Hello,

We build professional cleaning machines and sell them through dealers, who also service them. Stations, airports and shopping centres ask us for a driverless floor scrubber-dryer with a mast that spreads disinfectant mist. We expect to sell 200 a year.

It works indoors on wet, hard floors, with detergent. It must pass through lift doors with a clear opening of 900 by 2,100 mm, be no longer than 1.3 m, and turn round in an aisle 2 m wide. Empty, it may weigh 240 kg at most.

It carries 70 litres of clean water and takes up at least 45 litres of dirty water before it is emptied. We want a scrubbed path of at least 450 mm at 1 m/s, 3.5 hours at the usual setting on one charge, and ramps of 6 per cent with full clean water. The floor behind it must be dry enough to walk on, in bends too. The mist must leave all round, at least 1.7 m above the floor. Someone will lean on the mast: allow 100 N sideways at its top.

There are people, stairs and platform edges about. It must stop on touch and before a drop, and meet IEC 63327. A dead machine must be easy to push away by hand.

It charges at our existing dock. The dock has two sprung contacts, 56 mm apart, centred 622 mm above the floor, on an arm that reaches 150 mm in past the machine's rearmost point.

Cleaners change brush and squeegee without tools. A dealer's technician must reach the battery from above without taking the machine apart.

Our toolmaker can cut steel moulds for pieces up to 400 mm long; anything larger must do without one.

Please send us a design.

Regards

The designer's answer:

**What the floor, the ramp and the lift ask for**

I budget 205 kg empty, so 275 kg with clean water. A 6 per cent ramp takes 275 × 9.81 × 0.06 = 162 N, and rolling at 2 per cent adds 54 N: 216 N before the tools drag.

**Decisions**

1. **Two driven wheels behind, one castor in front.** A single driven, steered front wheel would carry about a third of the weight. At a wet friction of 0.2 it grips with 180 N, less than the ramp needs. Two rear wheels carrying two thirds grip with 360 N. Each 200 mm polyurethane wheel needs 216 / 2 × 0.1 = 10.8 N m, and its gearmotor gives 18. The 7.2 N m left on each side are 144 N for the tools. At 115 rpm the speed is π × 0.2 × 115 / 60 = 1.2 m/s. The machine turns about the middle of its axle, with its front corner 860 mm away.

2. **Clean water low, dirty water above it, battery in the middle.** A shared tank with a membrane would save about 130 mm of height (50 litres on 590 × 650 mm), but cleaners can't wash round a membrane. The clean tank wraps the battery on both sides and behind. Taking the battery out sideways would cost about 135 × 260 × 290 mm = 10.2 litres of clean water. So the drained dirty tank tips back 70 degrees instead, once its ball-lock pin is drawn, helped by a 200 N gas spring, and the battery lifts straight up.

3. **One 510 mm disc between castor and axle.** Two small discs need a second motor and hub, and must be staggered to leave no stripe. The disc sits 45 mm to the right, which brings its edge nearer to a wall on that side. With about 265 N on the bristles (an estimate to be tested), friction of 0.35 and a mean radius of 0.21 m, it needs 19.5 N m; the motor gives 22. Four parallel links keep the deck level. A 750 N self-locking actuator lifts it 55 mm, and a slot in the rod lets the deck float on uneven floor. Six 40 N magnets hold the 32 N brush, and a plunger pushes it off.

4. **A curved squeegee on a swinging yoke.** Its blades reach 394 mm to each side. The deck's side strips end at 347 mm on the right and 257 mm on the left, so on a straight run the blades cover the wet track. A fixed squeegee that catches on a door frame would slew the machine; this one swings up to 30 degrees each way. Two small wheels set the 4 mm rubber blades 4 mm into the floor, so that they lie over and wipe. Two star knobs release it.

5. **A dirty tank that survives a blocked hose.** The suction motor can draw 15 kPa. Over the 340 × 473 mm mouth that is 2.4 kN on the lid. A relief valve holds the tank to 8 kPa, or 1.3 kN. The walls are 8 mm thick, with a bead in the shelf, a groove in each flank and ribs in the lid. A level switch stops the intake at about 50 litres, and a float backs it up.

6. **Large shells without steel moulds.** Tanks, cowl, lid and console are rotationally moulded HDPE; welded sheet would put seams under water. Such mouldings stray by about 1 per cent, so the steel that holds them has slots that point at a datum and grow with the distance from it. Brass inserts sit in closed bosses, and no screw pierces a tank. The sensor housing (the longest, at about 330 mm), side pod and plinth fit small injection moulds.

7. **A welded steel frame.** It has a 6 mm plate on two 40 × 60 × 4 mm rails. With all 275 kg at mid-span between castor and axle (682 mm), the moment is 460 N m. Two rails of 10,300 mm³ each then see 22 MPa.

8. **Edges and people.** The contact strip is the foremost part, about 25 mm ahead of the face's brow. The side pod is 37 mm deep and ends about 4 mm behind the strip; at 52 mm it would stand about 10 mm further out. That costs its camera some view inward past the cowl, about 11 degrees instead of 16. Two low laser sensors watch the drive wheels' tracks 985 mm ahead of those wheels. A third looks 705 mm ahead of the castor. A stop from 1.2 m/s at 2 m/s² takes 0.36 m, plus 0.12 m for 0.1 s of reaction: about 0.48 m. That asks for 550 N of grip. Braking shifts weight to the castor, so with the centre of mass 0.5 m up (an estimate) the rear wheels need a friction of about 0.4. At 0.2 the stop takes about 0.75 m, too long for the castor. The controller therefore caps the speed at 1 m/s, which takes 0.54 m at that friction, and at 0.7 m/s down a 6 per cent ramp, which takes 0.51 m. Lidar, cameras and ultrasonic units see obstacles earlier.

9. **Two stop channels.** Stop button, contact-strip relay and brake-release switch each have a contact in both. One channel drops the main contactor; the other takes the torque off the wheels and the supply off the power board's gates. A welded contactor therefore leaves no drive or tool running. One lever releases both wheel brakes for pushing.

10. **An aluminium mast.** A box holds the mist generator, and a 70 × 3 mm pole carries four nozzles that rise outward, so condensate runs back. With 100 N at the top, 414 mm above the box's cap, the pole sees 41,400 / 10,140 = 4 MPa; beside its weld, 6063-T6 yields at about 65 MPa. A 3 mm steel plate under the cowl's roof spreads the load.

11. **Energy.** The lithium iron phosphate battery holds 25.6 V × 100 Ah = 2,560 Wh. The brush takes 368 W at 19.5 N m and 180 rpm, the suction motor 350 W, rolling at 1 m/s 54 W, the computer 35 W, and mist generator and pump 65 W: 872 W before losses and the squeegee's drag, or 2.9 hours.

**Making 200 a year**

- Frame, bumper, rear panel: laser-cut, folded or sawn S235, welded and powder-coated.
- Squeegee plate, ribs, straps, basket: stainless steel 304, since they live in dirty water.
- Shield: vacuum-formed ABS, routed.
- Brush shroud: spun aluminium.
- Blades and side strips: natural rubber, cut on steel-rule dies.
- Edges of chassis plate, bumper, skirts and rear panel are brushed by hand, as they don't fit the tumbler.
- Bought: motors, actuators, wheels, castor, brush, pump, valve, battery, computer, sensors, hoses.

**Order of assembly**

1. Weld the frame, ream the link bores in line, coat.
2. Hang pump, valve and lidar; bolt on castor and axle, with shims against the rails.
3. Fit the deck's actuator and the squeegee linkage, then the electrics on the bulkhead.
4. Build head and mast on the bench, mount them, and plug the cables through the hatch behind the shield.
5. Bring in the clean tank from behind, fit its screws and hoses from below, then the deck.
6. Fit bumper, rear panel, skirts and battery.
7. Hinge on the dirty tank with fan and console; clip on the gas spring with the tank tipped, lower the tank and push in its pin.
8. Snap on the shield; fit squeegee, brush and side strips by hand.

Harnesses cross the tank's hinge in loops and the suction hose stretches, so neither is unplugged for tipping; the exhaust parts at a rubber funnel and seats again.

**Check against the brief**

- Opening 900 × 2,100 mm: met as drawn, 810 mm over the squeegee's rollers and 1,931 mm at the nozzle tips. Contact strips on the squeegee make it 850 mm wide, and steering through with 25 mm on each side is to be tested.
- Length 1.3 m: met as drawn, 1,176 mm from contact strip to grips, and about 1,275 mm with the squeegee swung right out. A contact strip on the squeegee makes that about 1,295 mm, to be checked.
- Turning in 2 m: met, 1.72 m circle.
- 240 kg empty: met on a budget of 205 kg; to be weighed.
- 70 litres clean: met by estimate, 72.9 litres. 1 per cent more shrinkage costs 2.2 litres and leaves 70.7; a tank 10 mm narrower would be left with 68.5. To be measured on the first moulding.
- 45 litres dirty: met by estimate, about 50. A full clean tank still means one emptying on the way.
- 450 mm path: met, 510 mm. Along a wall, 105 mm stay unscrubbed on the right and 195 mm on the left.
- 1 m/s: met on the level, where the controller caps the speed at 1 m/s; the motors would reach 1.2 m/s.
- 6 per cent ramp: met on motor torque while the tools drag less than 144 N; grip on wet tiles to be tested.
- 3.5 hours: missed on paper, 2.9 hours before losses and the squeegee's drag, even if the whole charge can be used. The battery must grow; its size has to be worked out from the measured draw, and may cost weight and clean water.
- Dry floor: missed in turns on the spot, where the brush wets a circle of about 600 mm radius and the blades reach at most about 485 mm from its centre. Before such a turn the controller must shut off the water, lift the brush and drive on until the squeegee has wiped the wet strip; the tightest bend that may be scrubbed has to be worked out. Otherwise to be tested, above all in tight bends, as the lifting rope centres the squeegee only weakly.
- Mist height and spread: height met, about 1.9 m; four outlets 90 degrees apart, spread to be tested. Whether it may mist with people about depends on the disinfectant, which the buyer must name.
- 100 N on the mast: met in the pole; the plastic cowl under it is to be tested.
- Stop on touch: missed along the rear flanks, at the brush deck, which with its thumb screws stands 49 mm further out than the front strip on the right, at the squeegee and behind, where there is no contact strip; to be tested in front. Contact strips must also cover flanks, brush deck, squeegee and back, at most 20 mm deep on the squeegee; what carries them and how they are wired has to be worked out. The front strip is 28 mm deep but a stop from 1 m/s takes at least 0.35 m, so near people that the lidar sees the controller cuts the speed, to a value that tests must show to be harmless. The lidar sees nothing behind, so in reverse that value always holds.
- Stop before a drop, IEC 63327: missed in reverse, where only a camera looks down; to be tested ahead. Drop sensors must be added at the rear, with a reversing speed that lets them stop the machine in time; their place, clear of the swinging squeegee, has to be worked out. The low beams dip only 16 degrees, and their return from polished or wet floor must be proved. The rest of the standard, from electrical safety to the reliability of lidar and drop sensors as safety functions, isn't shown and has to be worked through.
- Pushing by hand: missed if the machine dies while scrubbing, otherwise to be tested. On the level, with brakes released and tools raised, it takes 54 N plus the gears' drag. If the machine dies while scrubbing, the self-locking actuators leave the tools down, and the brush alone can add 93 N. The grips sit on the tipping tank, 163 mm above its hinge, so a backward pull of about 290 N (estimate) would lift the empty tank. A 10 mm ball-lock pin, 40 mm from the hinge, holds it down: a pull of 500 N loads the pin with 500 × 163 / 40 = 2.0 kN, or 26 MPa in shear, where even soft stainless steel stands about 120 MPa. A hand lever must raise the tools and hold them up; how it gets past the self-locking actuators has to be worked out.
- Dock: missed with the squeegee swung right out, met with it centred, contacts at 622 mm, 56 mm apart, 112 mm inside the rearmost point, or about 130 mm with a contact strip on the squeegee. With the squeegee swung right out they lie about 213 mm inside, beyond the arm's reach. Springs must centre the raised squeegee, yet give way at a door frame; their force and place have to be worked out. The brief doesn't give the dock's voltage, current and polarity: the buyer must say whether they suit a 25.6 V lithium iron phosphate battery.
- Brush and squeegee without tools: met.
- Battery from above: met, once the dirty tank is drained and its pin drawn.
- Wet floors and detergent: not shown. The wheel motors are IP65 and the actuators IP66, but the electrics on the bulkhead need a splash test, and coatings, plastics and rubber a soak in the detergent.
- The dirty tank's stiffness under suction, above all at its front, needs a trial on the first moulding.

The model that follows doesn't have the further contact strips, the rear drop sensors, the tools' hand lever, the squeegee's springs or the larger battery. It can't be released before these are settled.

design.py (build123d, millimetres) builds the pieces and their assembly, and ends with product, the parts list, where each made piece names the folder of its shop programs. Its other words: bodies: what moves as one, the first standing still; joins: how the copies of a body hold; joints: a tree, each at 0 in the pose drawn; after: joints that move first; holds_by: the pair that keeps a setting, or hand, or load; stops: copies that meet at the end of a range; loops: pins that close a linkage; couples: gears, screws, belts and cables; rolls: how it runs on the floor; springs: their two ends; cables: drawn only; order: each copy with the way it comes from, and how far; show: about six seconds of the product at work; comes_out: pulls right out; along: threaded on before the wire is fixed; carries: the load of its use; yearly: how many are made in a year; spec: the ratings, loads, sizes and flows of such a product; drives: what moves each axis; tools: tool points with their payload; harnesses: wires and cables with their ends, holds and runs, cut to length. Part 1 of 5:

FILE: design.py
"""Driverless floor scrubber-dryer with a disinfection mast. It drives toward -y; its right side is -x."""
import contextlib
import functools
import math

from build123d import *


SIDES = (-1, 1)
CUT, COMMON = Mode.SUBTRACT, Mode.INTERSECT

# ---- Cowl and face
FACE_Y, CHIN_Y, CHIN_Z, CHIN_R = -520, -512, 540, 600  # the brow stays 25 behind the contact strip
BROW_Z, BROW_R, BROW_LEAN = 945, 220, 35
COWL_Z, COWL_TOP, COWL_BACK = 345, 1185, -205
COWL_HALF, SHOULDER_HALF, SHOULDER_Z, CROWN_HALF = 280, 265, 1078, 192
FACE_HALF, CHIN_HALF, CORNER_ANGLE = 226, 172, 42
COWL_R, COWL_WALL = 14, 5
SEAM_AT, SEAM_SIZE, SEAM_FALL = (235, 1104), (62, 3, 0.6), 50  # a moulded seam runs from each top corner of the shield to the shoulder
PEDESTAL = [(58, FACE_Y + 91), (125, FACE_Y + 129), (125, FACE_Y + 170)]  # in plan: it rises from the brow behind the turret and blends into the mast's plinth
SHIELD_GAP, SHIELD_T = 1.2, 3
SHIELD_BACK, HATCH_HALF = FACE_Y + 105, 135  # the shield covers the service hatch
SHIELD_EDGE = [(166, 437, 22), (205, 537, 120), (205, 1010, 600), (200, 1125, 6)]
TEE_EDGE, TEE_HIGH, TEE_FLAT, TEE_SWEEP = [(44, 501), (72, 807), (260, 866), (260, 919)], 18, 80, 5.5
SCOOP_EDGE, SCOOP_DEEP = [(28, 458), (47, 480), (43, 530)], 10
TEE_RUNS, SCOOP_RUNS = [1, 1, 1, 1, 1, 1, 1, 0.4], [1.4, 1.4, 1, 1.4, 1.4, 1.7]
HOUSING_EDGE = [(58, 832, 14), (109, 935, 60), (112, 1128, 5), (94, 1128, 4), (88, 1139, 4)]
OPENING_EDGE, TURRET_EDGE = [(58.5, 831, 15), (110, 935, 61), (114.5, 1130.5, 7), (95.5, 1130.5, 3), (89.5, 1141.5, 7)], [(34, 1141.5, 3), (25.5, 1165, 5)]  # 2 clear of the housing, for its seal
GASKET_W, GASKET_TOP, GASKET_FREE, TAPE_SQUEEZE = 6, (948, 968), 1.8, 1  # the shield's gasket falls outward from the housing; both foam seals are drawn free
BAR_X, BAR_Z, BAR_LONG, BAR_WIDE = 148, 878, 90, 15
STEM_Z, STEM_LONG = 673, 254
NAME_Z, NAME_SIZE = 386, (210, 42)
TURRET_Y, TURRET_Z, TURRET_TOP = FACE_Y + 53, 1100, 1162
DISH_Y, DISH_EDGE = FACE_Y + 20, [(12, 1102), (56, 1105, 6), (78, 1170)]  # the forehead is dished on both sides of the turret
EYE_Y, EYE_Z, LENS_Z = FACE_Y + 14, 1012, 947
DOWN_Y, DOWN_Z, DOWN_ANGLE = FACE_Y - 16, 859, 45

HOUSING_SCREWS, HOUSING_BACK, SHELL, CAMERA_Y, CAMERA_PITCH = (56, (921, 1012)), 9, 2.5, FACE_Y + 39, 45
CORNER_R, TIGHT_R = SHELL / 2, 1  # inside corners of the PC-ABS mouldings; the channel behind the housing's rim has room for 1 only
STUD_X, STUD_TOP, NAME_STUD, SNAP_X, SNAP_D = 162, 931, 75, 187, 8
COWL_DOOR, DOOR_R, COWL_BOLTS, WEEP_AT = (200, 385, 982), 25, (228, (760, 850, 940)), (200, (-440, -260))
POD_Y, POD_Z, POD_OUT, POD_EYE, POD_WINDOW, POD_SEAT, POD_SCREWS = -330, 975, 37, 18, (76, 18), 35, [(16, -36), (16, 36)]
GRILLE_Y, GRILLE_Z, GRILLE_SIZE, GRILLE_SCREWS = -335, 642, (176, 115), (78, 48)
BEACON_X, BEACON_Y, BEACON_Z, AERIAL_AT, LEAD_AT = 214, -262, 1188, (-158, -250), (170, -345)
FOOT_HALF, FOOT_PILOT = 36, 14

# ---- Mast
PLINTH_HALF, PLINTH_HIGH, PLINTH_BACK, MAST_Y = 133, 47, 84, -305
PLINTH_DRAFT, PLINTH_SHUT = 1.5, 3  # degrees on its walls, and where the mould's halves shut on each other
BOX_HALF, BOX_DEEP, BOX_TOP, BOX_WALL, RIB_HALF, RIB_OUT, BOX_LID = 113, 70, 1509, 3, 45, 20, 8
RIB_GAP, RIB_CUT = 14, 14  # under the rib the mist generator draws its air
GULLY_HALF, GULLY_Y, GULLY_W = 55, -56, 10  # the box drains rearward through its base, away from the face
BOX_PORTS, PORT_DEEP, MIST_SCREW, MIST_PLUG_RISE, MIST_FILL, BACKING_T = (100, 57), 18, 60, 50, (-66, 25), 3
SPOUT_D, SPOUT_UP, SPOUT_RING, NECK_D, NECK_UP = 63, 16, (59, 3), 32, 4  # both stand above the cap
POLE_D, POLE_WALL, POLE_TOP, COLLAR_Z, HEAD_HIGH = 70, 3, 1790, 1760, 120
POLE_PLAY, POLE_LEAD = 0.3, (5, 15, 5)  # it stands through the cap; the lead-in for the spout's O-ring (ISO 3601-2): length, angle and blend
NOZZLE_D, NOZZLE_ROOT, NOZZLE_LONG, NOZZLE_RISE, NOZZLE_TURN, NOZZLE_Z = 20, 26, 164, 32, 28, 1822

# ---- Tanks, lid and console
TANK_FRONT, TANK_BACK, TANK_WALL, TANK_R = -192, 460, 6, 14
SCATTER, SLOT_W, CORE_DRAFT = 0.01, 8, 2  # a moulding's sizes stray by 1%, which slots in the steel take up; walls that shrink onto a core have draft
BODY_HALF, CLEAN_Z, CLEAN_TOP = 295, 310, 710  # 72.9 litres, filled to 10 below the neck's rim; 1% more shrinkage leaves 70.7
BAY_HALF, BAY_BACK, WELL_HALF, WELL_FRONT, SADDLE_Z = 141, 270, 86, 360, 625  # both widths at the bay's back
DIRTY_Z, DIRTY_TOP, DIRTY_HALF, DIRTY_WALL = 714, 1160, 273, 8
DIRTY_FRONT, HOOD_BACK, HOOD_TOP, HOOD_R = -171, 320, 980, 30  # the front clears the gutter by the moulding's scatter
HOOD_HALF, HOOD_STEP, HOOD_RIGHT = 206, -60, 128  # the tunnel's half width round the power cover; behind it the right pocket comes inward
BEAD_X, BEAD_WIDE, BEAD_HIGH, BEAD_DRAFT, GROOVE_HALF = 118, 40, 44, 1, 238  # a bead stiffens the shelf; a groove stiffens each flank and takes the fingers that tip the tank
MOUTH, MOUTH_R, LID_LAP, LID_HIGH, LID_WALL, SEAL_T, SEAL_FREE = (-170, 170, -68, 405), 40, 36, 46, 7, 4, 5.5
LID_LEAN, LID_PLUG, LID_RIB, LID_OPEN = 0.45, 18, 40, 101
LEAF_X, LEAF_SCREW, LEAF_T, KNUCKLE_R, CATCH_Y = 110, (18, 31), 5, 7, 481
CONSOLE_HALF, CONSOLE_Z, CONSOLE_TOP, CONSOLE_BACK, CONSOLE_WALL = 235, 950, 1210, 585, 4
CONSOLE_DOOR, CONSOLE_BOLT, SHELF_BOLT = (195, 978, 1100), (118, 1125), (100, 500)
SCREEN_Z, SCREEN_LEAN, SCREEN_SCREW, BUTTON_X = 1133, 32, 75, 160
HINGE_Y, HINGE_Z, TILT, PANEL_HALF, PANEL_T, HINGE_GAP = 487, 712, 70, 140, 4, 1.6
PANEL_BOLTS, PANEL_FOOT, BACK_BOLTS = (118, (380, 650)), 283, (105, (760, 820, 922))
PAD_SIZE, PAD_AHEAD, HEEL = (8, 12), 5, (30, 62)  # the open tank's heels lie on two pads, from 30 to 62 below the hinge
LATCH_AT, LATCH_HOLES, LATCH_OUT = (522, 732), (10.3, 11), 20  # a pin through the right ears of rear panel and back plate holds the tank down
LATCH_LUG = [(495, 694), (535, 719, 12), (535, 745, 12), (509, 745, 12), (489, 722)]
HANDLE_X, HANDLE_Z, HANDLE_OUT, HANDLE_END, HANDLE_R, HANDLE_TUBE = 60, 875, 115, 255, 60, (25, 2)
TANK_BOLTS, BUFFERS = (200, (-150, 85, 400)), (235, (-135, 200))
INLET_AT, SUCTION_AT, FAN_BOLT_R, OUTLET_AT = (52, 378), (-21, 139), 84, (182, 135)
FAN_TURN, FAN_OUTLET, EXHAUST_LEGS, MUFFLER_LONG, SPIGOT = 160, (25, -105, -48), (35, 55), 100, 20
DUCT_TUBE, DUCT_R, DUCT_BEND, DUCT_NECK, DUCT_OFF, DUCT_END, DUCT_CLAMPS, FUNNEL = (38, 1.5), 60, 60, 57, 38, 285, (380, 500), 24
INLET_TURN, BASKET_AT, BASKET, BASKET_PEGS, DEFLECTOR_Z = 165, (18, 249), (62, 61, 88), [(-35, 35), (35, -35)], 140
BALL_D, CAGE_D, CAGE_OFF, CAGE_TURN, CAGE_DEEP, CAGE_CROWN, SEAT_D = 60, 80, 78, 15, 96, 26, 40  # the cage ends 18 under the lid; 8 kPa close that gap by 15
FILLER_AT, BREATHER_AT, DRAIN_X, DRAIN_TUBE, CLEANOUT_AT, CLEANOUT_D = (-178, 655), (184, -72), 170, (38, 3), (233, 770), 64
CLEAN_CLIP, DIRTY_CLIP, CLIP_OUT, CUFF_D, CUFF_ENDS = (237, 595), (226, 985), 56, 46, (-25, 165)  # the hoses open 70 and 85 above the water
CLEAN_LEVEL, DIRTY_LEVEL, PROBE = (-58, 370), (-84, 238), 60  # 50 litres at the probe's tip; the air stream pulls the float shut 15 higher, at 54
RELIEF_AT, RELIEF_D = (-225, 1098), 33  # G1 boss above the water: with the hose blocked, the valve holds the tank to 8 kPa
STRUT_X, STRUT_FOOT_Y, STRUT_HEAD_Y, STRUT_RISE, STRUT_SCREW, BRACKET_T = 160, 275, 20, 22, (17, 22), 3
STRUT_LONG, STRUT_STROKE, BALL_RISE = 585, 250, 11

# ---- Bumper and skirts
BUMPER_Y, BUMPER_HALF, BUMPER_FLAT, BUMPER_BACK, BUMPER_Z, COVER_T = -550, 281, 182, -300, 63, 2
EDGE_HIGH, EDGE_OUT, SKIRT_Z = 24, 28, 215
BRACE_Z, BRACE_T = 92, 5
LAMP_X, LAMP_Z, SONAR_Z, SONAR_X, SONAR_CORNER_X, SONAR_SIDE_Y = 232, 183, 253, 93, 255, -415
DROP_AT, DROP_DIP, DROP_SPLAY, DROP_LONG, DROP_T = (180, -530, 60), 16, 20, 42, 3  # each low beam meets the floor in a drive wheel's track, 985 ahead of the wheel
FAR_DROP_AT, FAR_DROP_DIP, FAR_DROP_SLIT = (-520, 510), 40, (36, 9, 502)
LIDAR_Y, WINDOW, WINDOW_HALF, WINDOW_Y = -480, (20, 32, 2), 155, -510
BUMPER_BOLTS, SKIRT_BOLTS = [(-365, 283), (-322, 283), (-345, 130)], [(-272, 283), (50, 283), (360, 283)]

# ---- Frame
PLATE_Z, PLATE_T, RAIL_X, RAIL_ENDS, TUBE = 310, 6, 216, (-380, 405), (40, 60, 4)
UNDER = PLATE_Z - PLATE_T
POST_AT = (RAIL_X + TUBE[0] / 2, -229)  # on the rails, behind the lidar's 270 degrees
CROSS_FRONT, CROSS_REAR = -350, 355
WALL_T, WALL_TOP, GUSSET_X = 5, 1000, 143
WALL_BACK = COWL_BACK + WALL_T
BATTERY, BATTERY_Y = (240, 260, 290), 103

# ---- Running gear
CASTOR_Y, CASTOR_D, CASTOR_TRAIL, CASTOR_TOP, CASTOR_BOLTS = -450, 100, 28, 130, (40, 30)
AXLE_Y, WHEEL_D, WHEEL_W, TRACK = 260, 200, 54, 500
CHEEK_T, MOTOR_BOLT, RAIL_BOLTS, BEAM_BOLTS, BEAM_Y = 8, 37, (-50, 0, 50), (25, (168, 212)), 325
SHIM_T = 2  # the axle goes in freely; shims of 1 to 3 then fill the gap that is found
AXLE_HALF = RAIL_X - SHIM_T
SHAFT_D, KEY = 20, (6, 25, 3.5, 2.8)  # DIN 6885 A: width, length, depth in the shaft and in the hub

# ---- Lift linkages, drawn raised
FORK_HALF, LINK_T, LINK_W, PIN_D, PIN_PLAY = 65, 6, 26, 10, 0.05
LINK_X = FORK_HALF + 1.2
LINK_SPAN, LUG_SPAN = 2 * (LINK_X + LINK_T + 0.2), 33
DECK_ROOT, DECK_LINK, DECK_PINS, DECK_LIFT = -365, 200, (165, 235), 55
DECK_EYE = DECK_ROOT + DECK_LINK
RAM_LONG, RAM_SCREWS, RAM_SCREW_Z, RAM_FLOAT, SPRING_X = 230, (0, 38), -30, 35, -35
RAM_TOP, TOOL_WAY = (0, DECK_EYE, DECK_PINS[1] + RAM_LONG), 16  # drill and reamer reach the pin bores of the welded frame through holes in the ears and gussets
PIVOT_Y, PIVOT_Z, PIVOT_LONG, SWING, SWING_STOP, YOKE_T, CARRIER_T = 352, 120, 75, 30, (57, 180), 6, 5
PIVOT_SPAN, PIVOT_NOSE_R, PIVOT_FLANK = PIVOT_LONG + 14, 11, 30
YOKE_Y, SQUEEGEE_LINK, SQUEEGEE_PINS, SQUEEGEE_LIFT, WINCH_Z = 390, 100, (130, 185), 40, 585
CARRIER_Y = YOKE_Y + SQUEEGEE_LINK
ROPE_SLACK = 20  # a full swing takes up 10 of it

# ---- Brush deck
DECK_X, DECK_Y, BRUSH_D, SHROUD_R, SHROUD_Z, SHROUD_DEEP, SHROUD_T, SHROUD_CORNER = -45, -80, 510, 272, 135, 52, 3, 25
GEAR_BOLT, TOWER_BOLT, TOWER_T, WATER_R, PEG_R, HUB_Z, HUB_D, HUB_HIGH, HUB_FACE = 45, (25, -178), 5, 145, 55, 95, 140, 35, 17
GIMBAL, HUB_LIP, EJECT_AT, EJECT_STROKE = (30, 50), 3, (-210, 88), 50
ARM_T, ARM_R, ARM_BOLT, KNOB_R, KNOB_Y, STRIP_R, STRIP_HALF, ARM_TOP, STRIP_SCREWS = 4, 190, 45, 264, 45, 298, 150, 44, (-120, 0, 120)
STRIP_EDGE, STRIP_SCREW_Z = [(-STRIP_HALF, DECK_LIFT - SHROUD_Z, 6), (STRIP_HALF, DECK_LIFT - SHROUD_Z, 6), (STRIP_HALF, -8, 6), (-STRIP_HALF, -8, 6)], -24

# ---- Squeegee
BLADE_T, BLADE_TOP, BEAM_T, RIB_T, RIB_Z, STRAP_T, STRAP_Z = 4, 96, 8, 4, 66, 1.5, 81
BLADE_FLEX = 4  # the trail wheels stand this far above the blades' edges, so that the blades lie over and wipe
BEAM_TOP = BLADE_TOP + BEAM_T
REAR_R, REAR_CENTRE, REAR_HALF, REAR_SCREWS = 750, -168, 31.5, (-28, -14, 0, 14, 28)
FRONT_R, FRONT_CENTRE, FRONT_HALF, FRONT_SCREWS = 980, -442, 23.4, (-21, -9, 0, 9, 21)
NOTCHES, NOTCH = (-18, -13, -8, -3, 3, 8, 13, 18), (8, 12)
ROLLER_AT, ROLLER_D, ROLLER_HIGH, STUB_Y, CLAMP_AT, TRAIL_AT, TRAIL_D = (360, 479.5), 90, 28, 560, (102, 521), (270, 572), 40

# ---- Electrics on the bulkhead (x, z)
MOTION_AT, MOTION_SIZE, POWER_AT, POWER_SIZE, BOARD_T, STANDOFF = (0, 850), (190, 130), (-40, 845), (200, 160), 1.6, 10
FAN_SOCKET = (40, 32)  # on the power board
COMPUTER_AT, DRIVER_AT, MAIN_FUSE_AT, CONTACTOR_AT, LOGIC_FUSE_AT = (0, 520), (-82, 530), (112, 665), (112, 800), (168, 880)
COMPUTER_FEET, DRIVER_FEET, FUSE_FEET, CONTACTOR_FEET, DRIP_SCREWS = (104, 45), (38, 72), 52, 46, [(x, 987) for x in (-170, 0, 170)]
GUARD_HALF, GUARD_Z, GUARD_DEEP, GUARD_T, GUARD_SCREWS, RELAY_AT, RELAY_FEET = 190, (726, 958), 110, 1.5, (203, (745, 930)), (172, 865), 50
GUTTER_HALF, GUTTER_WIDE, GUTTER_HIGH, ROOF_RISE = 264, 20, 12, 3
WALL_WAYS, FLOOR_WAYS = [(105, 415), (-165, 760), (115, 930)], [(-112, -130), (-52, -130), (-15, -70), (60, -85), (105, -135)]
PUMP_AT, PUMP_FEET, PUMP_PORT, VALVE_AT, VALVE_FEET, VALVE_PORT, PORT_DROP = (182, -5), ((-100, -30), 42), 44, (168, -228), 24, 28, 30
DOCK_Z, DOCK_SCREW, PANEL_HOLE = 622, 62, 22.3  # 22.3: IEC 60947-5-1 panel hole
INSERT_D, INSERT_LONG, PILOT_D, PILOT_DEEP = 10, 14, 8.5, 17  # the inserts cut their thread in closed bosses instead of being moulded in
HOLE_REACH, FOOT_T, LUG_T, WASHER_T, WASHER_D, ACCESS_D = 12, 5.5, 4.5, 3, 17, 26
RELEASE_AT, RELEASE_FEET, RELEASE_T, RELEASE_RISE, RELEASE_OFF = (-107, 470), (15, 30), 6.5, 20, 191
GRIPS = 0.945  # the free bore of a rubber cuff, as a share of the pipe it is stretched over
SHELF_WAY, EDGE_LEAD_X, STRAP_Y, PIN_GROOVE, PIN_END, ROLLER_HUB = (-20, 497), 130, 70, 1.1, 4.5, 19.6


# ======== Sketches and features that many pieces share
def sin(angle):
    return math.sin(math.radians(angle))


def cos(angle):
    return math.cos(math.radians(angle))


def tan(angle):
    return math.tan(math.radians(angle))


def both(half):
    """A whole outline from its right half, given from the bottom up."""
    return [*half, *[(-c[0], *c[1:]) for c in reversed(half)]]


def grid(us, vs):
    return [(u, v) for u in us for v in vs]


def ring(radius, count, first=0, centre=(0, 0)):
    return [(centre[0] + radius * cos(first + 360 * k / count), centre[1] + radius * sin(first + 360 * k / count)) for k in range(count)]


def rect(u0, u1, v0, v1, r=0):
    return [(u0, v0, r), (u1, v0, r), (u1, v1, r), (u0, v1, r)]


def inset(corners, by):
    """An anticlockwise outline with its sides moved inward, all alike or each by its own amount."""
    count = len(corners)
    steps = by if isinstance(by, list) else [by] * count
    points = [Vector(*c[:2]) for c in corners]
    ways = [(points[(k + 1) % count] - points[k]).normalized() for k in range(count)]
    moved = []
    for k, corner in enumerate(corners):
        turn = ways[k - 1].cross(ways[k]).Z
        point = points[k] + (ways[k] * steps[k - 1] - ways[k - 1] * steps[k]) / turn
        radius = max(corner[2] - math.copysign(1, turn) * steps[k], 0) if corner[2:] and corner[2] else 0
        moved.append((point.X, point.Y, radius))
    return moved


def outline(corners):
    """A sketch through corners (u, v) or (u, v, radius)."""
    points, ends = [Vector(*c[:2]) for c in corners], []
    with BuildSketch() as sketch:
        with BuildLine():
            for k, (corner, point) in enumerate(zip(corners, points)):
                back, on = (points[k - 1] - point).normalized(), (points[(k + 1) % len(points)] - point).normalized()
                radius, half = corner[2] if corner[2:] else 0, back.get_angle(on) / 2
                ends.append((point + back * radius / tan(half), point + on * radius / tan(half)))
                if radius:
                    ThreePointArc(ends[k][0], point + (back + on).normalized() * (radius / sin(half) - radius), ends[k][1])
            for k in range(len(ends)):
                if (ends[k][0] - ends[k - 1][1]).length > 1e-6:
                    Line(ends[k - 1][1], ends[k][0])
        make_face()
    return sketch.sketch


def across(axis, lo, hi):
    """The sketch plane square to an axis: (y, z) across x, (x, z) across y, (x, y) across z."""
    lo, hi = sorted((lo, hi))
    return axis.offset(lo) if isinstance(axis, Plane) else {"x": Plane.YZ.offset(lo), "y": Plane.XZ.offset(-hi), "z": Plane.XY.offset(lo)}[axis]


def prism(axis, lo, hi, corners, mode=Mode.ADD):
    plane = across(axis, lo, hi)
    return extrude(plane * outline(corners), abs(hi - lo), dir=plane.z_dir, mode=mode)


def block(x0, x1, y0, y1, z0, z1, r=0, mode=Mode.ADD):
    return prism("z", z0, z1, rect(x0, x1, y0, y1, r), mode)


def rounds(axis, lo, hi, d, spots=((0, 0),), mode=Mode.ADD):
    with BuildSketch(across(axis, lo, hi)) as sketch:
        with Locations(*spots):
            Circle(d / 2)
    return extrude(sketch.sketch, abs(hi - lo), mode=mode)


def holes(axis, lo, hi, d, spots=((0, 0),)):
    return rounds(axis, lo, hi, d, spots, CUT)


def bored(table):
    """Holes through the wall of a moulding, from a table of diameters and the planes of their mouths."""
    return add([Solid.make_cylinder(d / 2, 2 * HOLE_REACH, plane.offset(-HOLE_REACH)) for d, planes in table.items() for plane in planes], mode=CUT)


@functools.cache
def pilot_body(wall=0):
    """The domed pilot hole of an insert, or the boss round it; the warm core pin gathers a little more than one wall."""
    cover = wall + 0.6 if wall else 0
    r, end = PILOT_D / 2 + cover, -PILOT_DEEP - cover
    with BuildPart() as part:
        turned([(0, end), (r, end, r - 0.5), *([(r, -1.1 * wall), (r + 0.3 * wall, -0.9 * wall), (0, -0.9 * wall)] if wall else [(r, 0), (0, 0)])])
    return part.part


def studded(body, inserts, wall=0):
    """A moulding's outside less the pilot holes of its inserts, or its inside less the closed bosses that build up round them."""
    with BuildPart() as part:
        add(body(wall))
        add([plane.location * pilot_body(wall) for plane in inserts], mode=CUT)
    return part.part


def slots(axis, lo, hi, long, wide, spots=((0, 0),), turn=0, mode=CUT):
    with BuildSketch(across(axis, lo, hi)) as sketch:
        with Locations(*spots):
            SlotOverall(long, wide, rotation=turn)
    return extrude(sketch.sketch, abs(hi - lo), mode=mode)


def scatter_slots(spots, datum):
    """Slots for the screws of a moulding. Each points at the datum and grows with its distance from it, so that they locate the moulding at any shrinkage."""
    reaches = [Vector(*spot) - Vector(*datum) for spot in spots]
    return [(spot, SLOT_W + math.ceil(2 * SCATTER * reach.length), math.degrees(math.atan2(reach.Y, reach.X))) for spot, reach in zip(spots, reaches)]


def slotted(axis, lo, hi, spots, datum):
    for spot, long, turn in scatter_slots(spots, datum):
        slots(axis, lo, hi, long, SLOT_W, [spot], turn)


def hexagon(lo, hi, flats, mode=Mode.ADD):
    return prism("z", lo, hi, ring(flats / 2 / cos(30), 6), mode)


def turned(profile, at=Location(), mode=Mode.ADD):
    """A profile (radius, z) revolved about z."""
    body = Solid.revolve((Plane.XZ * outline(profile)).face(), 360, Axis.Z)
    return add(at * body, mode=mode)


def taper(axis, stations, mode=Mode.ADD):
    """A ruled body through outlines (place along the axis, corners)."""
    return loft([across(axis, at, at) * outline(corners) for at, corners in stations], ruled=True, mode=mode)


def bevelled(plane, corners, lo, hi, runs, mode=Mode.ADD):
    """A block on an outline whose sides lean in by runs for each millimetre of height."""
    runs = runs if isinstance(runs, list) else [runs] * len(corners)
    a, b = ([plane.from_local_coords((u, v, high)) for u, v, _ in inset(corners, [run * high for run in runs])] for high in (lo, hi))
    return add(Solid(Shell([Face(Wire.make_polygon(points)) for points in (a[::-1], b, *[(a[k - 1], a[k], b[k], b[k - 1]) for k in range(len(a))])])), mode=mode)


def strip(path, t, r):
    """The section of bent sheet: its metal lies to the left of the path, and r is the inside radius."""
    points = [Vector(*p) for p in path]
    ways = [(b - a).normalized() for a, b in zip(points, points[1:])]
    near, far = [], []
    for k, point in enumerate(points):
        a, b = ways[max(k - 1, 0)], ways[min(k, len(ways) - 1)]
        left = Vector(-a.Y - b.Y, a.X + b.X) * (t / (1 + a.dot(b)))
        radii = (0, 0) if a is b else (r + t, r) if a.cross(b).Z > 0 else (r, r + t)
        near.append((point.X, point.Y, radii[0]))
        far.append((point.X + left.X, point.Y + left.Y, radii[1]))
    return near + far[::-1]


def bend_radius(t):
    return t if t < 3 else 1.25 * t


def folded(axis, lo, hi, path, t, mode=Mode.ADD):
    return prism(axis, lo, hi, strip(path, t, bend_radius(t)), mode)


def creases(shape):
    """The edges of a body at which its faces meet at an angle."""
    faces = {}
    for face in shape.faces():
        for edge in face.edges():
            faces.setdefault(edge, []).append(face)
    return [e for e, f in faces.items() if len(f) == 2 and f[0].normal_at(e @ 0.5).get_angle(f[1].normal_at(e @ 0.5)) > 1]


def sharp_corners(shape, inside=True):
    """The edges at which a body's faces turn by more than 30 degrees: its inside corners, or its outside ones."""
    sides = {}
    for face in shape.faces():
        for edge in face.edges():
            sides.setdefault(edge, []).append(face.normal_at(edge @ 0.5))
    return [e for e, n in sides.items() if len(n) == 2 and n[0].get_angle(n[1]) > 30 and (n[0].cross(n[1]).dot(e % 0.5) < 0) == inside]


def at(point, z=(0, 0, 1), x=None):
    """The place of a piece whose own z points along z."""
    return Plane(point, x or ((0, 1, 0) if abs(Vector(z).X) > 0.999 else (1, 0, 0) if abs(Vector(z).X) < 1e-9 else None), z).location


UP, DOWN, LEFT, RIGHT, BACK, FRONT = (0, 0, 1), (0, 0, -1), (1, 0, 0), (-1, 0, 0), (0, 1, 0), (0, -1, 0)


def mirrored(u, vs):
    """Spots at -u and u, for one v or several."""
    return grid((-u, u), vs if isinstance(vs, tuple) else [vs])


def corners(u, v, centre=(0, 0)):
    return grid((centre[0] - u, centre[0] + u), (centre[1] - v, centre[1] + v))


def seats(way, level, spots):
    """Planes that face way, at spots on a face square to x, y or z."""
    k = [abs(v) for v in way].index(1)
    return [Plane(at((*spot[:k], level, *spot[k:]), way)) for spot in spots]


def behind(planes, wall):
    return [Plane(p.origin - p.z_dir * wall, p.x_dir, -p.z_dir) for p in planes]


def on(plane, spots, z=0):
    return [Plane(plane.from_local_coords((x, y, z)), plane.x_dir, plane.z_dir) for x, y in spots]


# ======== The skin: outer bodies from which the mouldings and covers are cut
def face_line(out):
    """The side view of the face, moved outward by out."""
    knee = BROW_Z + BROW_R * tan(BROW_LEAN / 2)
    chin = CHIN_Y + (CHIN_Y - FACE_Y) * 150 / (CHIN_Z - COWL_Z)
    return inset([(chin, COWL_Z - 150), (0, COWL_Z - 150), (0, 1350), (FACE_Y + (1350 - knee) * tan(BROW_LEAN), 1350), (FACE_Y, knee, BROW_R), (FACE_Y, CHIN_Z, CHIN_R)],
                 -out)


def face_body(out, half, run, fall):
    """The face, flat across to half and bevelled beyond."""
    with BuildPart() as part:
        taper("x", [(-half - run, face_line(out - fall)), (-half, face_line(out)), (half, face_line(out)), (half + run, face_line(out - fall))])
    return part.part


def cowl_side(side, y, z):
    """The plane of the cowl's flank at a place on it: its z points out, its y up."""
    lean = (COWL_HALF - SHOULDER_HALF) / (SHOULDER_Z - COWL_Z)
    return Plane((side * (COWL_HALF - lean * (z - COWL_Z)), y, z), (0, side, 0), (side, 0, lean))


@functools.cache
def cowl_form(wall=0):
    with BuildPart() as pedestal:
        prism("z", TURRET_Z, COWL_TOP - COWL_R, inset(both(PEDESTAL), COWL_R))
        offset(amount=COWL_R - wall)
    with BuildPart() as part:
        add(face_body(-COWL_R, FACE_HALF - COWL_R * tan(CORNER_ANGLE / 2), 70, 70 * tan(CORNER_ANGLE)))
        prism("y", -600, COWL_BACK - COWL_R, inset(both([(COWL_HALF, COWL_Z), (SHOULDER_HALF, SHOULDER_Z), (CROWN_HALF, COWL_TOP)]), COWL_R), COMMON)
        for side in SIDES:  # the cheeks, which narrow the chin to the bumper's flat
            a, b, c = Vector(side * FACE_HALF, FACE_Y, 585), Vector(side * CHIN_HALF, CHIN_Y, COWL_Z), Vector(side * COWL_HALF, CHIN_Y + 88, COWL_Z)
            out = (b - a).cross(c - a).normalized() * side
            split(bisect_by=Plane(a - out * COWL_R, z_dir=out), keep=Keep.BOTTOM)
        offset(amount=COWL_R - wall)
        add(pedestal.part)
    return part.part


@functools.cache
def cowl_body(wall=0):
    (x, z), (long, wide, deep) = SEAM_AT, SEAM_SIZE
    with BuildPart() as seams:
        for side in SIDES:
            slots("y", -600, -390, long, wide, [(side * x, z)], -side * SEAM_FALL, Mode.ADD)
        add(cowl_form(deep), mode=CUT)
    with BuildPart() as part:
        add(cowl_form(wall))
        add(seams.part, mode=CUT)
    return part.part


@functools.cache
def shield_body(out=0):
    """All that lies behind the shield's back, or behind a face that far out from it."""
    plane = Plane.XZ.offset(SHIELD_GAP - FACE_Y)
    top, fall = FACE_Y - SHIELD_GAP - TEE_HIGH - out, (300 - TEE_FLAT) * tan(TEE_SWEEP)
    with BuildPart() as tee:
        bevelled(plane, inset(both(TEE_EDGE), [-out * math.hypot(1, run) for run in TEE_RUNS]), -SCOOP_DEEP - 2, TEE_HIGH + out + 1, TEE_RUNS)
        fillet([e for e in tee.edges() if abs((e % 0.5).Y) > 0.1 and e.center().Z < 600], 10 + out)
        fillet([e for e in creases(tee.part) if abs((e % 0.5).Y) > 0.1 and abs(e.center().X) < 100], 16 - out)
        prism("z", 400, 1000, both([(TEE_FLAT, top, 200), (300, top + fall), (300, FACE_Y + 45)]), COMMON)
        block(-220, 220, -600, SHIELD_BACK, 400, 1000, mode=COMMON)
        fillet([e for e in creases(tee.part) if abs(e.center().X) < 219 and e.center().Y < FACE_Y], SHIELD_T + out)
    with BuildPart() as scoop:
        bevelled(plane, inset(both(SCOOP_EDGE), [out * math.hypot(1, run) for run in SCOOP_RUNS]), out - SCOOP_DEEP, 6, [-run for run in SCOOP_RUNS])
        fillet(scoop.edges() - scoop.edges().group_by(Axis.Y)[0], 12 - out)
    with BuildPart() as part:
        prism("x", -300, 300, face_line(SHIELD_GAP + out))
        add(scoop.part, mode=CUT)
        add(tee.part)
        block(-215 - out, 215 + out, -600, SHIELD_BACK - out, 425 - out, 1135 + out, mode=COMMON)
    return part.part


def tank_plan(half):
    return both([(half + 20, TANK_FRONT), (half + 20, TANK_BACK - 90), (half - 70, TANK_BACK)])


def tank_corner(half, x, z):
    """The plane of a tank's bevelled rear corner: its z points out, its y up."""
    side = math.copysign(1, x)
    return Plane((x, TANK_BACK + tank_plan(half)[2][0] - abs(x), z), (-1, side, 0), (side, 1, 0))


def bay_half(y):
    return BAY_HALF + (BAY_BACK - y) * tan(CORE_DRAFT)


def bay_side(side, y, z):
    """The plane of the battery bay's wall: its z points into the bay, its x rearward."""
    return Plane((side * bay_half(y), y, z), (-side * sin(CORE_DRAFT), cos(CORE_DRAFT), 0), (-side * cos(CORE_DRAFT), -sin(CORE_DRAFT), 0))


def well_plan(front):
    return both([(WELL_HALF + (y - BAY_BACK) * tan(CORE_DRAFT), y) for y in (front, 600)])


def hood_plan():
    """The tunnel under the dirty tank, which opens toward the front."""
    def wall(half, y, r=0):
        return half - math.copysign(1, half) * (y - HOOD_STEP) * tan(CORE_DRAFT), y, r

    return [wall(HOOD_HALF, -300), wall(HOOD_HALF, HOOD_BACK, HOOD_R), wall(-HOOD_RIGHT, HOOD_BACK, HOOD_R), wall(-HOOD_RIGHT, HOOD_STEP + 45, HOOD_R),
            wall(-HOOD_HALF, HOOD_STEP, HOOD_R), wall(-HOOD_HALF, -300)]


@functools.cache
def clean_body(wall=0):
    with BuildPart() as part:
        if wall:
            add(clean_body())
            offset(amount=-wall)
        else:
            prism("y", TANK_FRONT, TANK_BACK, both([(BODY_HALF, CLEAN_Z), (BODY_HALF, 410, 40), (BODY_HALF - 10, 432, 30), (BODY_HALF - 10, 560, 30),
                                                    (BODY_HALF, 582, 40),
                                                   (BODY_HALF, 665, 60), (DIRTY_HALF, CLEAN_TOP)]))
            prism("z", 0, 1300, tank_plan(BODY_HALF), COMMON)
            prism("z", 0, 800, both([(bay_half(y), y) for y in (-300, BAY_BACK)]), CUT)
            prism("z", 0, 800, well_plan(WELL_FRONT), CUT)
            prism("z", SADDLE_Z, 800, well_plan(0), CUT)
            fillet(creases(part.part), TANK_R)
    return part.part


@functools.cache
def dirty_body(wall=0):
    with BuildPart() as core:
        prism("z", 0, HOOD_TOP, hood_plan())
        prism("z", 0, HOOD_TOP + BEAD_HIGH, [(BEAD_X + x, y) for x, y in both([(BEAD_WIDE / 2 + (HOOD_BACK - y) * tan(BEAD_DRAFT), y) for y in (-300, HOOD_BACK)])])
        fillet([e for e in core.edges().filter_by_position(Axis.Z, HOOD_TOP - 1, HOOD_TOP + 1) if e.length > 500 and abs(e.center().X - BEAD_X) < BEAD_WIDE], TANK_R)
    with BuildPart() as part:
        if wall:
            add(dirty_body())
            offset(amount=-wall)
        else:
            prism("y", DIRTY_FRONT, TANK_BACK, both([(DIRTY_HALF, DIRTY_Z), (271, 810, 40), (261, 832, 30), (258, 945, 30), (267, 967, 40), (267, 995, 20),
                                                     (GROOVE_HALF, 1018, 12), (GROOVE_HALF, 1050, 8), (SHOULDER_HALF, 1055, 15), (SHOULDER_HALF, SHOULDER_Z, 30),
                                                     (215, DIRTY_TOP)]))
            prism("z", 0, 1300, tank_plan(SHOULDER_HALF), COMMON)
            add(core.part, mode=CUT)
            fillet(creases(part.part), TANK_R)
    return part.part


@functools.cache
def lid_body(wall=0):
    x0, x1, y0, y1 = MOUTH
    edge = both([(x1 + LID_LAP - 30, y0 - LID_LAP), (x1 + LID_LAP + 40, y0 + 20), (x1 + LID_LAP + 40, y1 - 20), (x1 + LID_LAP - 30, y1 + LID_LAP)])
    with BuildPart() as part:
        if wall:
            add(lid_body())
            offset(amount=-wall)
        else:
            pitch = (y1 - y0 - 2 * 48 + LID_RIB) / 3
            bevelled(Plane.XY, edge, 0, LID_HIGH, LID_LEAN)
            bevelled(Plane.XY, both([(x1 - 36, y0 + 5), (x1 - 5, y0 + 36), (x1 - 5, y1 - 36), (x1 - 36, y1 - 5)]), -LID_PLUG, 1, -0.15)
            bevelled(Plane.XY.offset(LID_HIGH), rect(-110, 110, y0 + 70, y1 - 70), -7, 1, -1.5, CUT)
            for y in (y0 + 48 + k * pitch for k in range(3)):  # pockets leave two ribs against the suction
                bevelled(Plane.XY.offset(-LID_PLUG), rect(-122, 122, y, y + pitch - LID_RIB), -1, 22, 0.2, CUT)
            fillet(creases(part.part), 8.5)
    return part.part


def console_line():
    knee = CONSOLE_TOP - 90 / tan(SCREEN_LEAN)
    return [(TANK_BACK, CONSOLE_Z), (CONSOLE_BACK - 50, CONSOLE_Z), (CONSOLE_BACK, CONSOLE_Z + 50 / tan(30)), (CONSOLE_BACK, knee), (CONSOLE_BACK - 90, CONSOLE_TOP),
            (TANK_BACK, CONSOLE_TOP)]


@functools.cache
def console_body(wall=0):
    with BuildPart() as part:
        prism("x", -300, 300, inset(console_line(), TANK_R))
        prism("y", 400, 600, inset(both([(CONSOLE_HALF - 20, CONSOLE_Z), (CONSOLE_HALF, 1000), (CONSOLE_HALF, 1165), (CONSOLE_HALF - 25, CONSOLE_TOP)]), TANK_R), COMMON)
        offset(amount=TANK_R - wall)
    return part.part


def bumper_line(out=0):
    """The bumper's outer face in plan, from its right end round the front."""
    corner = BUMPER_Y + (BUMPER_HALF - BUMPER_FLAT) * tan(CORNER_ANGLE)
    line = inset(both([(BUMPER_FLAT, BUMPER_Y), (BUMPER_HALF, corner), (BUMPER_HALF, BUMPER_BACK)]), [-out, -out, 0, -out, -out, -out])
    return [c[:2] for c in line[3:] + line[:3]]


def corner_plane(x, z):
    side = math.copysign(1, x)
    return Plane((x, BUMPER_Y + (abs(x) - BUMPER_FLAT) * tan(CORNER_ANGLE), z), (cos(CORNER_ANGLE), side * sin(CORNER_ANGLE), 0),
                 (side * sin(CORNER_ANGLE), -cos(CORNER_ANGLE), 0))


def face_plane(x, z):
    """The plane of the cowl's face on its chin, its upright part or its forehead."""
    knee = BROW_Z + BROW_R * tan(BROW_LEAN / 2)
    slope, start = (tan(BROW_LEAN), knee) if z > knee else ((FACE_Y - CHIN_Y) / (CHIN_Z - COWL_Z), CHIN_Z) if z < CHIN_Z else (0, 0)
    return Plane((x, FACE_Y + slope * (z - start), z), LEFT, (0, -1, slope))


SHIELD_STUDS = [face_plane(x, z) for x, z in mirrored(SNAP_X, (580, 780, STUD_TOP))]
BRACKET_STUDS = [face_plane(side * STUD_X, STUD_TOP) for side in SIDES]
NAME_STUDS = [face_plane(side * NAME_STUD, NAME_Z) for side in SIDES]
TEE_Y = FACE_Y - SHIELD_GAP - TEE_HIGH
BAR_PLANES = [Plane((side * BAR_X, TEE_Y + (BAR_X - TEE_FLAT) * tan(TEE_SWEEP), BAR_Z), (cos(TEE_SWEEP), side * sin(TEE_SWEEP), 0),
                    (side * sin(TEE_SWEEP), -cos(TEE_SWEEP), 0)) for side in SIDES]
STEM_PLANE = Plane((0, TEE_Y, STEM_Z), UP, FRONT)
DOWN_PLANE = Plane((0, DOWN_Y, DOWN_Z), LEFT, (0, -cos(DOWN_ANGLE), -sin(DOWN_ANGLE)))
SONAR_PLANES = [p for side in SIDES for p in (Plane((side * SONAR_X, BUMPER_Y, SONAR_Z), LEFT, FRONT), corner_plane(side * SONAR_CORNER_X, SONAR_Z), Plane((side * BUMPER_HALF, SONAR_SIDE_Y, SONAR_Z), (0, side, 0), (side, 0, 0)))]
LAMP_PLANES = [corner_plane(side * LAMP_X, LAMP_Z) for side in SIDES]
SHOULDER_PLANE = Plane(Vector(CROWN_HALF, BEACON_Y, COWL_TOP) + Vector(SHOULDER_HALF - CROWN_HALF, 0, SHOULDER_Z - COWL_TOP) * 0.25, BACK,
                       (COWL_TOP - SHOULDER_Z, 0, SHOULDER_HALF - CROWN_HALF))
TURRET_SEAT = Plane((0, TURRET_Y, TURRET_TOP), LEFT, (0, -sin(1), cos(1)))
SCREEN_PLANE = Plane((0, CONSOLE_BACK - 90 + (CONSOLE_TOP - SCREEN_Z) * tan(SCREEN_LEAN), SCREEN_Z), RIGHT, (0, cos(SCREEN_LEAN), sin(SCREEN_LEAN)))
REAR_EYE = Plane((0, CONSOLE_BACK - 20, CONSOLE_Z + 30 / tan(30)), RIGHT, (0, cos(30), -sin(30)))
COWL_MOUTH = both([(HATCH_HALF, 452, 20), (HATCH_HALF, 860, 10), (200, 860, 5), (200, 896, 5), (109, 896, 6), *OPENING_EDGE[2:], *TURRET_EDGE])
HOUSING_OPENING = both(OPENING_EDGE)
FAR_DROP_EYE = Plane((0, *FAR_DROP_AT), LEFT, (0, -cos(FAR_DROP_DIP), -sin(FAR_DROP_DIP)))
FAR_DROP_SEAT = behind([FAR_DROP_EYE], DROP_LONG)[0]
LIGHT_SLOTS, LIGHT_SLOT_W = [*[(side * BAR_X, BAR_Z, BAR_LONG + 1, 0) for side in SIDES], (0, STEM_Z, STEM_LONG + 1, 90)], BAR_WIDE + 0.5

# ---- Screw and insert patterns that two pieces share
GEAR_BOLTS = corners(GEAR_BOLT, GEAR_BOLT, (DECK_X, DECK_Y))
PUMP_SCREWS = grid([PUMP_AT[0] + x for x in PUMP_FEET[0]], [PUMP_AT[1] + side * PUMP_FEET[1] for side in SIDES])
VALVE_SCREWS = [(VALVE_AT[0] + side * VALVE_FEET, VALVE_AT[1]) for side in SIDES]
COMPUTER_SCREWS = corners(*COMPUTER_FEET, COMPUTER_AT)
RELAY_SCREWS = [(RELAY_AT[0], RELAY_AT[1] + side * RELAY_FEET) for side in SIDES]
GEAR_SCREWS = corners(*DRIVER_FEET, DRIVER_AT) + [(x, z + side * feet)
                                                  for (x, z), feet in ((MAIN_FUSE_AT, FUSE_FEET), (LOGIC_FUSE_AT, FUSE_FEET), (CONTACTOR_AT, CONTACTOR_FEET))
                                                  for side in SIDES]
MOTION_SCREWS, POWER_SCREWS = (grid((x + 5 - w / 2, x, x + w / 2 - 5), (z + 5 - h / 2, z + h / 2 - 5))
                               for (x, z), (w, h) in ((MOTION_AT, MOTION_SIZE), (POWER_AT, POWER_SIZE)))
FAN = Pos(*SUCTION_AT, HOOD_TOP) * Rot(0, 0, FAN_TURN)
OUTLET = FAN * at(FAN_OUTLET, FRONT, RIGHT)
MUFFLER = at((OUTLET * Pos(0, *EXHAUST_LEGS[::-1])).position, DOWN, RIGHT)
DUCT_TOP = (MUFFLER * Pos(0, 0, MUFFLER_LONG + FUNNEL)).position
DUCT_STEP, DUCT_HIGH = WELL_FRONT + DUCT_OFF - DUCT_TOP.Y, DUCT_TOP.Z - DUCT_END
DUCT_SEATS = seats(BACK, WELL_FRONT, grid([DUCT_TOP.X], DUCT_CLAMPS))
FAN_SEATS = seats(DOWN, HOOD_TOP, ring(FAN_BOLT_R, 3, 0, SUCTION_AT))
CLEAN_ANCHORS = [bay_side(-1, y, z) for z in (640, 675) for y in (-40, 190)] + [Plane((x, 305, SADDLE_Z), BACK, UP) for x in (-66, -45)]
DIRTY_ANCHORS = [Plane((-62, HOOD_BACK, 790), UP, FRONT), Plane((-62, 410, DIRTY_Z), BACK, DOWN)]
STRUT_BASES = [Plane((STRUT_X, STRUT_FOOT_Y, CLEAN_TOP), LEFT, UP), Plane((STRUT_X, STRUT_HEAD_Y, HOOD_TOP), LEFT, DOWN)]
STRUT_SCREWS = grid(STRUT_SCREW[:1], (-STRUT_SCREW[1], STRUT_SCREW[1]))
# each drain's bore begins where the round of the tank's floor ends
CLEAN_DRAIN, DIRTY_DRAIN = (Plane((DRAIN_X, TANK_BACK, floor + TANK_R + DRAIN_TUBE[0] / 2 - DRAIN_TUBE[1]), RIGHT, BACK) for floor in (CLEAN_Z, DIRTY_Z))
CLIP_SEATS = [tank_corner(BODY_HALF, *CLEAN_CLIP), tank_corner(SHOULDER_HALF, *DIRTY_CLIP)]
CLEANOUTS = [tank_corner(SHOULDER_HALF, *spot) for spot in mirrored(*CLEANOUT_AT)]  # in line with the dirty tank's two side pockets
RELIEF_SEAT = tank_corner(SHOULDER_HALF, *RELIEF_AT)
LID_FACE = Plane((0, MOUTH[2] - LID_LAP, 0), LEFT, (0, -1, LID_LEAN))
LID_PIVOT = Vector(0, LID_FACE.origin.Y + LID_LEAN * (KNUCKLE_R - SEAL_T) - KNUCKLE_R * math.hypot(1, LID_LEAN), KNUCKLE_R - SEAL_T)
LID_AT = Vector(0, 0, DIRTY_TOP + SEAL_T)
LID_LEAVES = [Plane(LID_PIVOT + (side * LEAF_X, 0, 0), LEFT, LID_FACE.z_dir) for side in SIDES]
TANK_LEAVES = [Plane(leaf.origin + LID_AT, RIGHT, UP) for leaf in LID_LEAVES]
LID_INSERTS, LEAF_SEATS = ([seat for leaf in leaves for seat in on(leaf, mirrored(*LEAF_SCREW), -KNUCKLE_R)] for leaves in (LID_LEAVES, TANK_LEAVES))
CLEAN_INSERTS = (seats(DOWN, CLEAN_Z, mirrored(*TANK_BOLTS)) + seats(UP, CLEAN_TOP, mirrored(*BUFFERS)) + seats(BACK, TANK_BACK, mirrored(*PANEL_BOLTS))
                 + on(STRUT_BASES[0], STRUT_SCREWS) + CLEAN_ANCHORS + DUCT_SEATS + CLIP_SEATS[:1])
DIRTY_INSERTS = (seats(BACK, TANK_BACK, [*mirrored(*BACK_BOLTS), *mirrored(*CONSOLE_BOLT)]) + on(STRUT_BASES[1], STRUT_SCREWS) + FAN_SEATS + DIRTY_ANCHORS + LEAF_SEATS
                 + CLIP_SEATS[1:])
CONSOLE_INSERTS = seats(DOWN, CONSOLE_Z, mirrored(*SHELF_BOLT)) + seats(UP, CONSOLE_TOP, [(0, CATCH_Y)])
POD_PLANE, LEFT_EYE = (cowl_side(side, POD_Y, POD_Z) for side in SIDES)
GRILLE_PLANES = [cowl_side(side, GRILLE_Y, GRILLE_Z) for side in SIDES]
GRILLE_SEATS = [p for plane in GRILLE_PLANES for p in on(plane, corners(*GRILLE_SCREWS))]
POD_SEATS, FOOT_SEATS = on(POD_PLANE, POD_SCREWS), on(SHOULDER_PLANE, mirrored(24, 0))
BEACON_WAY = on(SHOULDER_PLANE, [(0, -5)])[0]
MAST_SEATS = seats(UP, COWL_TOP, [*corners(*BOX_PORTS, (0, MAST_Y)), *mirrored(MIST_SCREW, MAST_Y)])
COWL_INSERTS = seats(BACK, COWL_BACK, mirrored(*COWL_BOLTS)) + seats(DOWN, COWL_Z, mirrored(*POST_AT))
COWL_HOLES = {SNAP_D: SHIELD_STUDS, 6.6: MAST_SEATS, 5.5: BRACKET_STUDS + NAME_STUDS + GRILLE_SEATS + POD_SEATS, 4.5: FOOT_SEATS,
              PANEL_HOLE: seats(UP, COWL_TOP, [AERIAL_AT]) + [LEFT_EYE], 12: seats(UP, COWL_TOP, [LEAD_AT]), 24: [BEACON_WAY], 10: seats(DOWN, COWL_Z, mirrored(*WEEP_AT)),
              45: on(POD_PLANE, [(-18, 0)]) + [p for plane in GRILLE_PLANES for p in on(plane, grid((-52, 0, 52), [0]))]}
BREATHER_SEATS = seats(UP, CLEAN_TOP, mirrored(*BREATHER_AT))  # one for each side: above the saddle they are separate rooms

CLEAN_HOLES = {21: seats(DOWN, CLEAN_Z, [OUTLET_AT]) + [bay_side(1, *CLEAN_LEVEL)] + BREATHER_SEATS,  # 21: for G1/2 bosses
               50: seats(BACK, TANK_BACK, [FILLER_AT]), DRAIN_TUBE[0]: [CLEAN_DRAIN]}
DIRTY_HOLES = {21: seats(DOWN, HOOD_TOP, [DIRTY_LEVEL]), DRAIN_TUBE[0]: seats(DOWN, DIRTY_Z, [INLET_AT]) + [DIRTY_DRAIN], 50: seats(DOWN, HOOD_TOP, [SUCTION_AT]),
               CLEANOUT_D: CLEANOUTS, RELIEF_D: [RELIEF_SEAT]}
CONSOLE_SLOTS = scatter_slots(mirrored(*CONSOLE_BOLT), (0, BACK_BOLTS[1][0]))
ACCESS_SEATS = on(SCREEN_PLANE, mirrored(CONSOLE_BOLT[0], (CONSOLE_BOLT[1] + CONSOLE_WALL / 2 * sin(SCREEN_LEAN) - SCREEN_Z) / cos(SCREEN_LEAN)))
CONSOLE_HOLES = {ACCESS_D: ACCESS_SEATS,
                 34: seats(DOWN, CONSOLE_Z, [SHELF_WAY]) + [SCREEN_PLANE], PANEL_HOLE: on(SCREEN_PLANE, mirrored(BUTTON_X, 0)) + [REAR_EYE], 4.5: on(SCREEN_PLANE, mirrored(SCREEN_SCREW, 0))}


# ======== Head
def make_cowl():
    half, low, high = COWL_DOOR
    with BuildPart() as part:
        add(studded(cowl_body, COWL_INSERTS))
        add(studded(cowl_body, COWL_INSERTS, COWL_WALL), mode=CUT)
        prism("y", COWL_BACK - 8, COWL_BACK + 1, rect(-half, half, low, high, DOOR_R), CUT)
        prism("y", -600, -375, COWL_MOUTH, CUT)
        bored(COWL_HOLES)
    return part.part


def make_shield():
    with BuildPart() as part:
        add(shield_body(SHIELD_T))
        prism("y", -600, SHIELD_BACK - 10, both(SHIELD_EDGE), COMMON)
        add(shield_body(), mode=CUT)
        prism("y", -600, -400, HOUSING_OPENING, CUT)
        for x, z, long, turn in LIGHT_SLOTS:
            slots("y", -600, -500, long, LIGHT_SLOT_W, [(x, z)], turn)
        slots("y", -600, -500, *FAR_DROP_SLIT[:2], [(0, FAR_DROP_SLIT[2])])  # under the tee's tip, for the drop sensor's beam
    return part.part


def make_shield_gasket():
    """It runs from the housing's seal round the hatch, and is built up under the tee's open ends."""
    edge = inset(both([*SHIELD_EDGE[:2], (SHIELD_EDGE[1][0], GASKET_TOP[0], 12), (HOUSING_EDGE[1][0] - 9, GASKET_TOP[1])]), 0.5)
    with BuildPart() as part:
        prism("y", -600, -490, edge)
        prism("y", -600, -490, inset(edge, GASKET_W), CUT)
        prism("y", -600, -490, inset(HOUSING_OPENING, -TAPE_SQUEEZE), CUT)
        add(shield_body(), mode=COMMON)
        prism("x", -300, 300, face_line(SHIELD_GAP - GASKET_FREE), CUT)
    return part.part


def drawn(corners, y, angle=1, span=(FACE_Y - 40, FACE_Y + 125), mode=Mode.ADD):
    """A body along y that has this outline at y and narrows toward the front."""
    return taper("y", [(end, inset(corners, (y - end) * tan(angle))) for end in span], mode)


@functools.cache
def turret_body(wall=0):
    turret = inset(both([(12, TURRET_Z - 34), (27, TURRET_Z - 26), (33, TURRET_Z - 3), (47, TURRET_Z + 1), (23, TURRET_TOP + 1)]), wall)
    with BuildPart() as part:
        turned([(0, turret[0][1]), *turret[:5], (0, turret[4][1])], Pos(0, TURRET_Y))
        block(-60, 60, TURRET_Y, 0, 1000, 1200, mode=CUT)
        bevelled(Plane.XZ.offset(-TURRET_Y), turret, -70, 0, tan(1))
        split(bisect_by=TURRET_SEAT.offset(-wall), keep=Keep.BOTTOM)
        if wall:
            fillet(part.edges().filter_by_position(Axis.Z, turret[3][1] - 1, turret[3][1] + 1), CORNER_R)
    return part.part


def housing_skirt(wall=0, mode=Mode.ADD):
    return drawn(inset(both([(x, z, max(r, 5)) for x, z, r in HOUSING_EDGE]), wall), FACE_Y + 55, mode=mode)


@functools.cache
def housing_body(wall=0):
    """The sensor housing as seen from the front, filled behind: a rimmed tray with forehead, lens pad, brow and turret."""
    rim_y, floor_y, back = TEE_Y - 7, FACE_Y + 4, FACE_Y + 145
    with BuildPart() as recess:
        drawn(inset(both([(*HOUSING_EDGE[0][:2], 18), HOUSING_EDGE[1], (113, 1200)]), 9 - wall), FACE_Y + 5, -1)
        prism("x", -120, 120, face_line(-4 - wall), CUT)
    with BuildPart() as forehead:
        add(face_body(17 - wall, 80 - 0.6 * wall, 13, 24))
        fillet([e for e in creases(forehead.part) if 70 < abs(e.center().X) < 81 and e.center().Y < -400], 8 - wall)
        prism("x", -120, 120, inset([(FACE_Y - 35, 984), (FACE_Y + 25, 970), (back, 970), (back, 1160), (FACE_Y - 35, 1160)], wall), COMMON)
        dish = inset(both(DISH_EDGE), -wall)[:3]
        turned([(0, dish[0][1]), *dish, (0, dish[2][1])], Pos(0, DISH_Y), CUT)
        housing_skirt(wall, COMMON)
    with BuildPart() as brow:
        prism("x", -110, 110, inset([(FACE_Y + 15, 824), (FACE_Y + 15, 920), (FACE_Y - 14, 913, 6), (FACE_Y - 34, 873, 5)], wall))
        bevelled(Plane.XZ.offset(20 - FACE_Y), inset(both([(50, 820), (56, 868), (88, 935)]), wall), -40, 20, [0.5, 0.5, 0, 0.5, 0.5, 0], COMMON)
        housing_skirt(wall, COMMON)
    with BuildPart() as part:
        prism("x", -120, 120, face_line(9 - wall))
        prism("x", -120, 120, inset([(rim_y, 820), (FACE_Y + 13, 820), (FACE_Y + 13, 981), (rim_y, 902, 30)], wall))
        add(recess.part, mode=CUT)
        housing_skirt(wall, COMMON)
        if wall:  # the channel behind the rim
            fillet([e for e in sharp_corners(part.part, False) if e.center().Y < FACE_Y + 120], TIGHT_R)
        add([forehead.part, brow.part])
        bevelled(Plane.XZ.offset(-floor_y), inset(both([(76, 925), (88, 966)]), wall), -6, 18 - wall, 0.25)
        bevelled(Plane.XZ.offset(3 - EYE_Y), inset(rect(-48, 48, EYE_Z - 11, EYE_Z + 11), [-k * wall for k in (1.2, 1.5, 1, 1.5)]), -wall, 32, [-0.62, -1.1, -0.3, -1.1],
                 CUT)
        add(turret_body(wall))
        fillet([e for e in sharp_corners(part.part, not wall) if e.center().Y < FACE_Y + 120 and not (wall and abs(e.center().X) > HOUSING_EDGE[-1][0])], CORNER_R)
    return part.part


def make_sensor_housing():
    with BuildPart() as room:
        add(housing_body(SHELL))
        prism("x", -130, 130, face_line(-HOUSING_BACK))
        for x, z in mirrored(*HOUSING_SCREWS):  # screw bosses
            turned([(1.7, 0), (3.8, 0), (4.4, 62), (0, 62), (0, 30), (1.4, 30)], at((x, CAMERA_Y, z), FRONT), CUT)
        fillet([e for e in creases(room.part) for spot in mirrored(*HOUSING_SCREWS) if 3.9 < math.dist(((e @ 0.5).X, (e @ 0.5).Z), spot) < 4.4], TIGHT_R)  # their roots
    with BuildPart() as part:
        add(housing_body())
        add(room.part, mode=CUT)
        drawn(rect(-43, 43, EYE_Z - 9, EYE_Z + 9, 6), EYE_Y, -3, (EYE_Y - 4, EYE_Y), CUT)
        drawn(rect(-43, 43, DOWN_Z - 8, DOWN_Z + 4, 5), DOWN_Y, -1, (DOWN_Y - 10, DOWN_Y + 10), CUT)
        holes("y", FACE_Y - 25, FACE_Y - 5, 16, [(0, LENS_Z)])
        holes(TURRET_SEAT, -SHELL - 1, 1, PANEL_HOLE)
    return part.part


def make_housing_seal():
    """It is wrapped round the housing's skirt, and squeezed there by the cut edges of cowl and shield."""
    with BuildPart() as part:
        prism("x", -130, 130, face_line(SHIELD_T))
        prism("x", -130, 130, [(TEE_Y - 1, 820), (FACE_Y, 820), (FACE_Y, TEE_EDGE[3][1] + 3), (TEE_Y - 1, TEE_EDGE[3][1] + 1 - TEE_HIGH)])
        prism("x", -130, 130, face_line(-COWL_WALL), CUT)
        block(-45, 45, PEDESTAL[0][1], PEDESTAL[0][1] + COWL_WALL, TURRET_EDGE[0][1] - 5, COWL_TOP)
        prism("y", -600, -375, inset(both([*OPENING_EDGE, *TURRET_EDGE]), -TAPE_SQUEEZE), COMMON)
        housing_skirt(mode=CUT)
        add(turret_body(), mode=CUT)
    return part.part
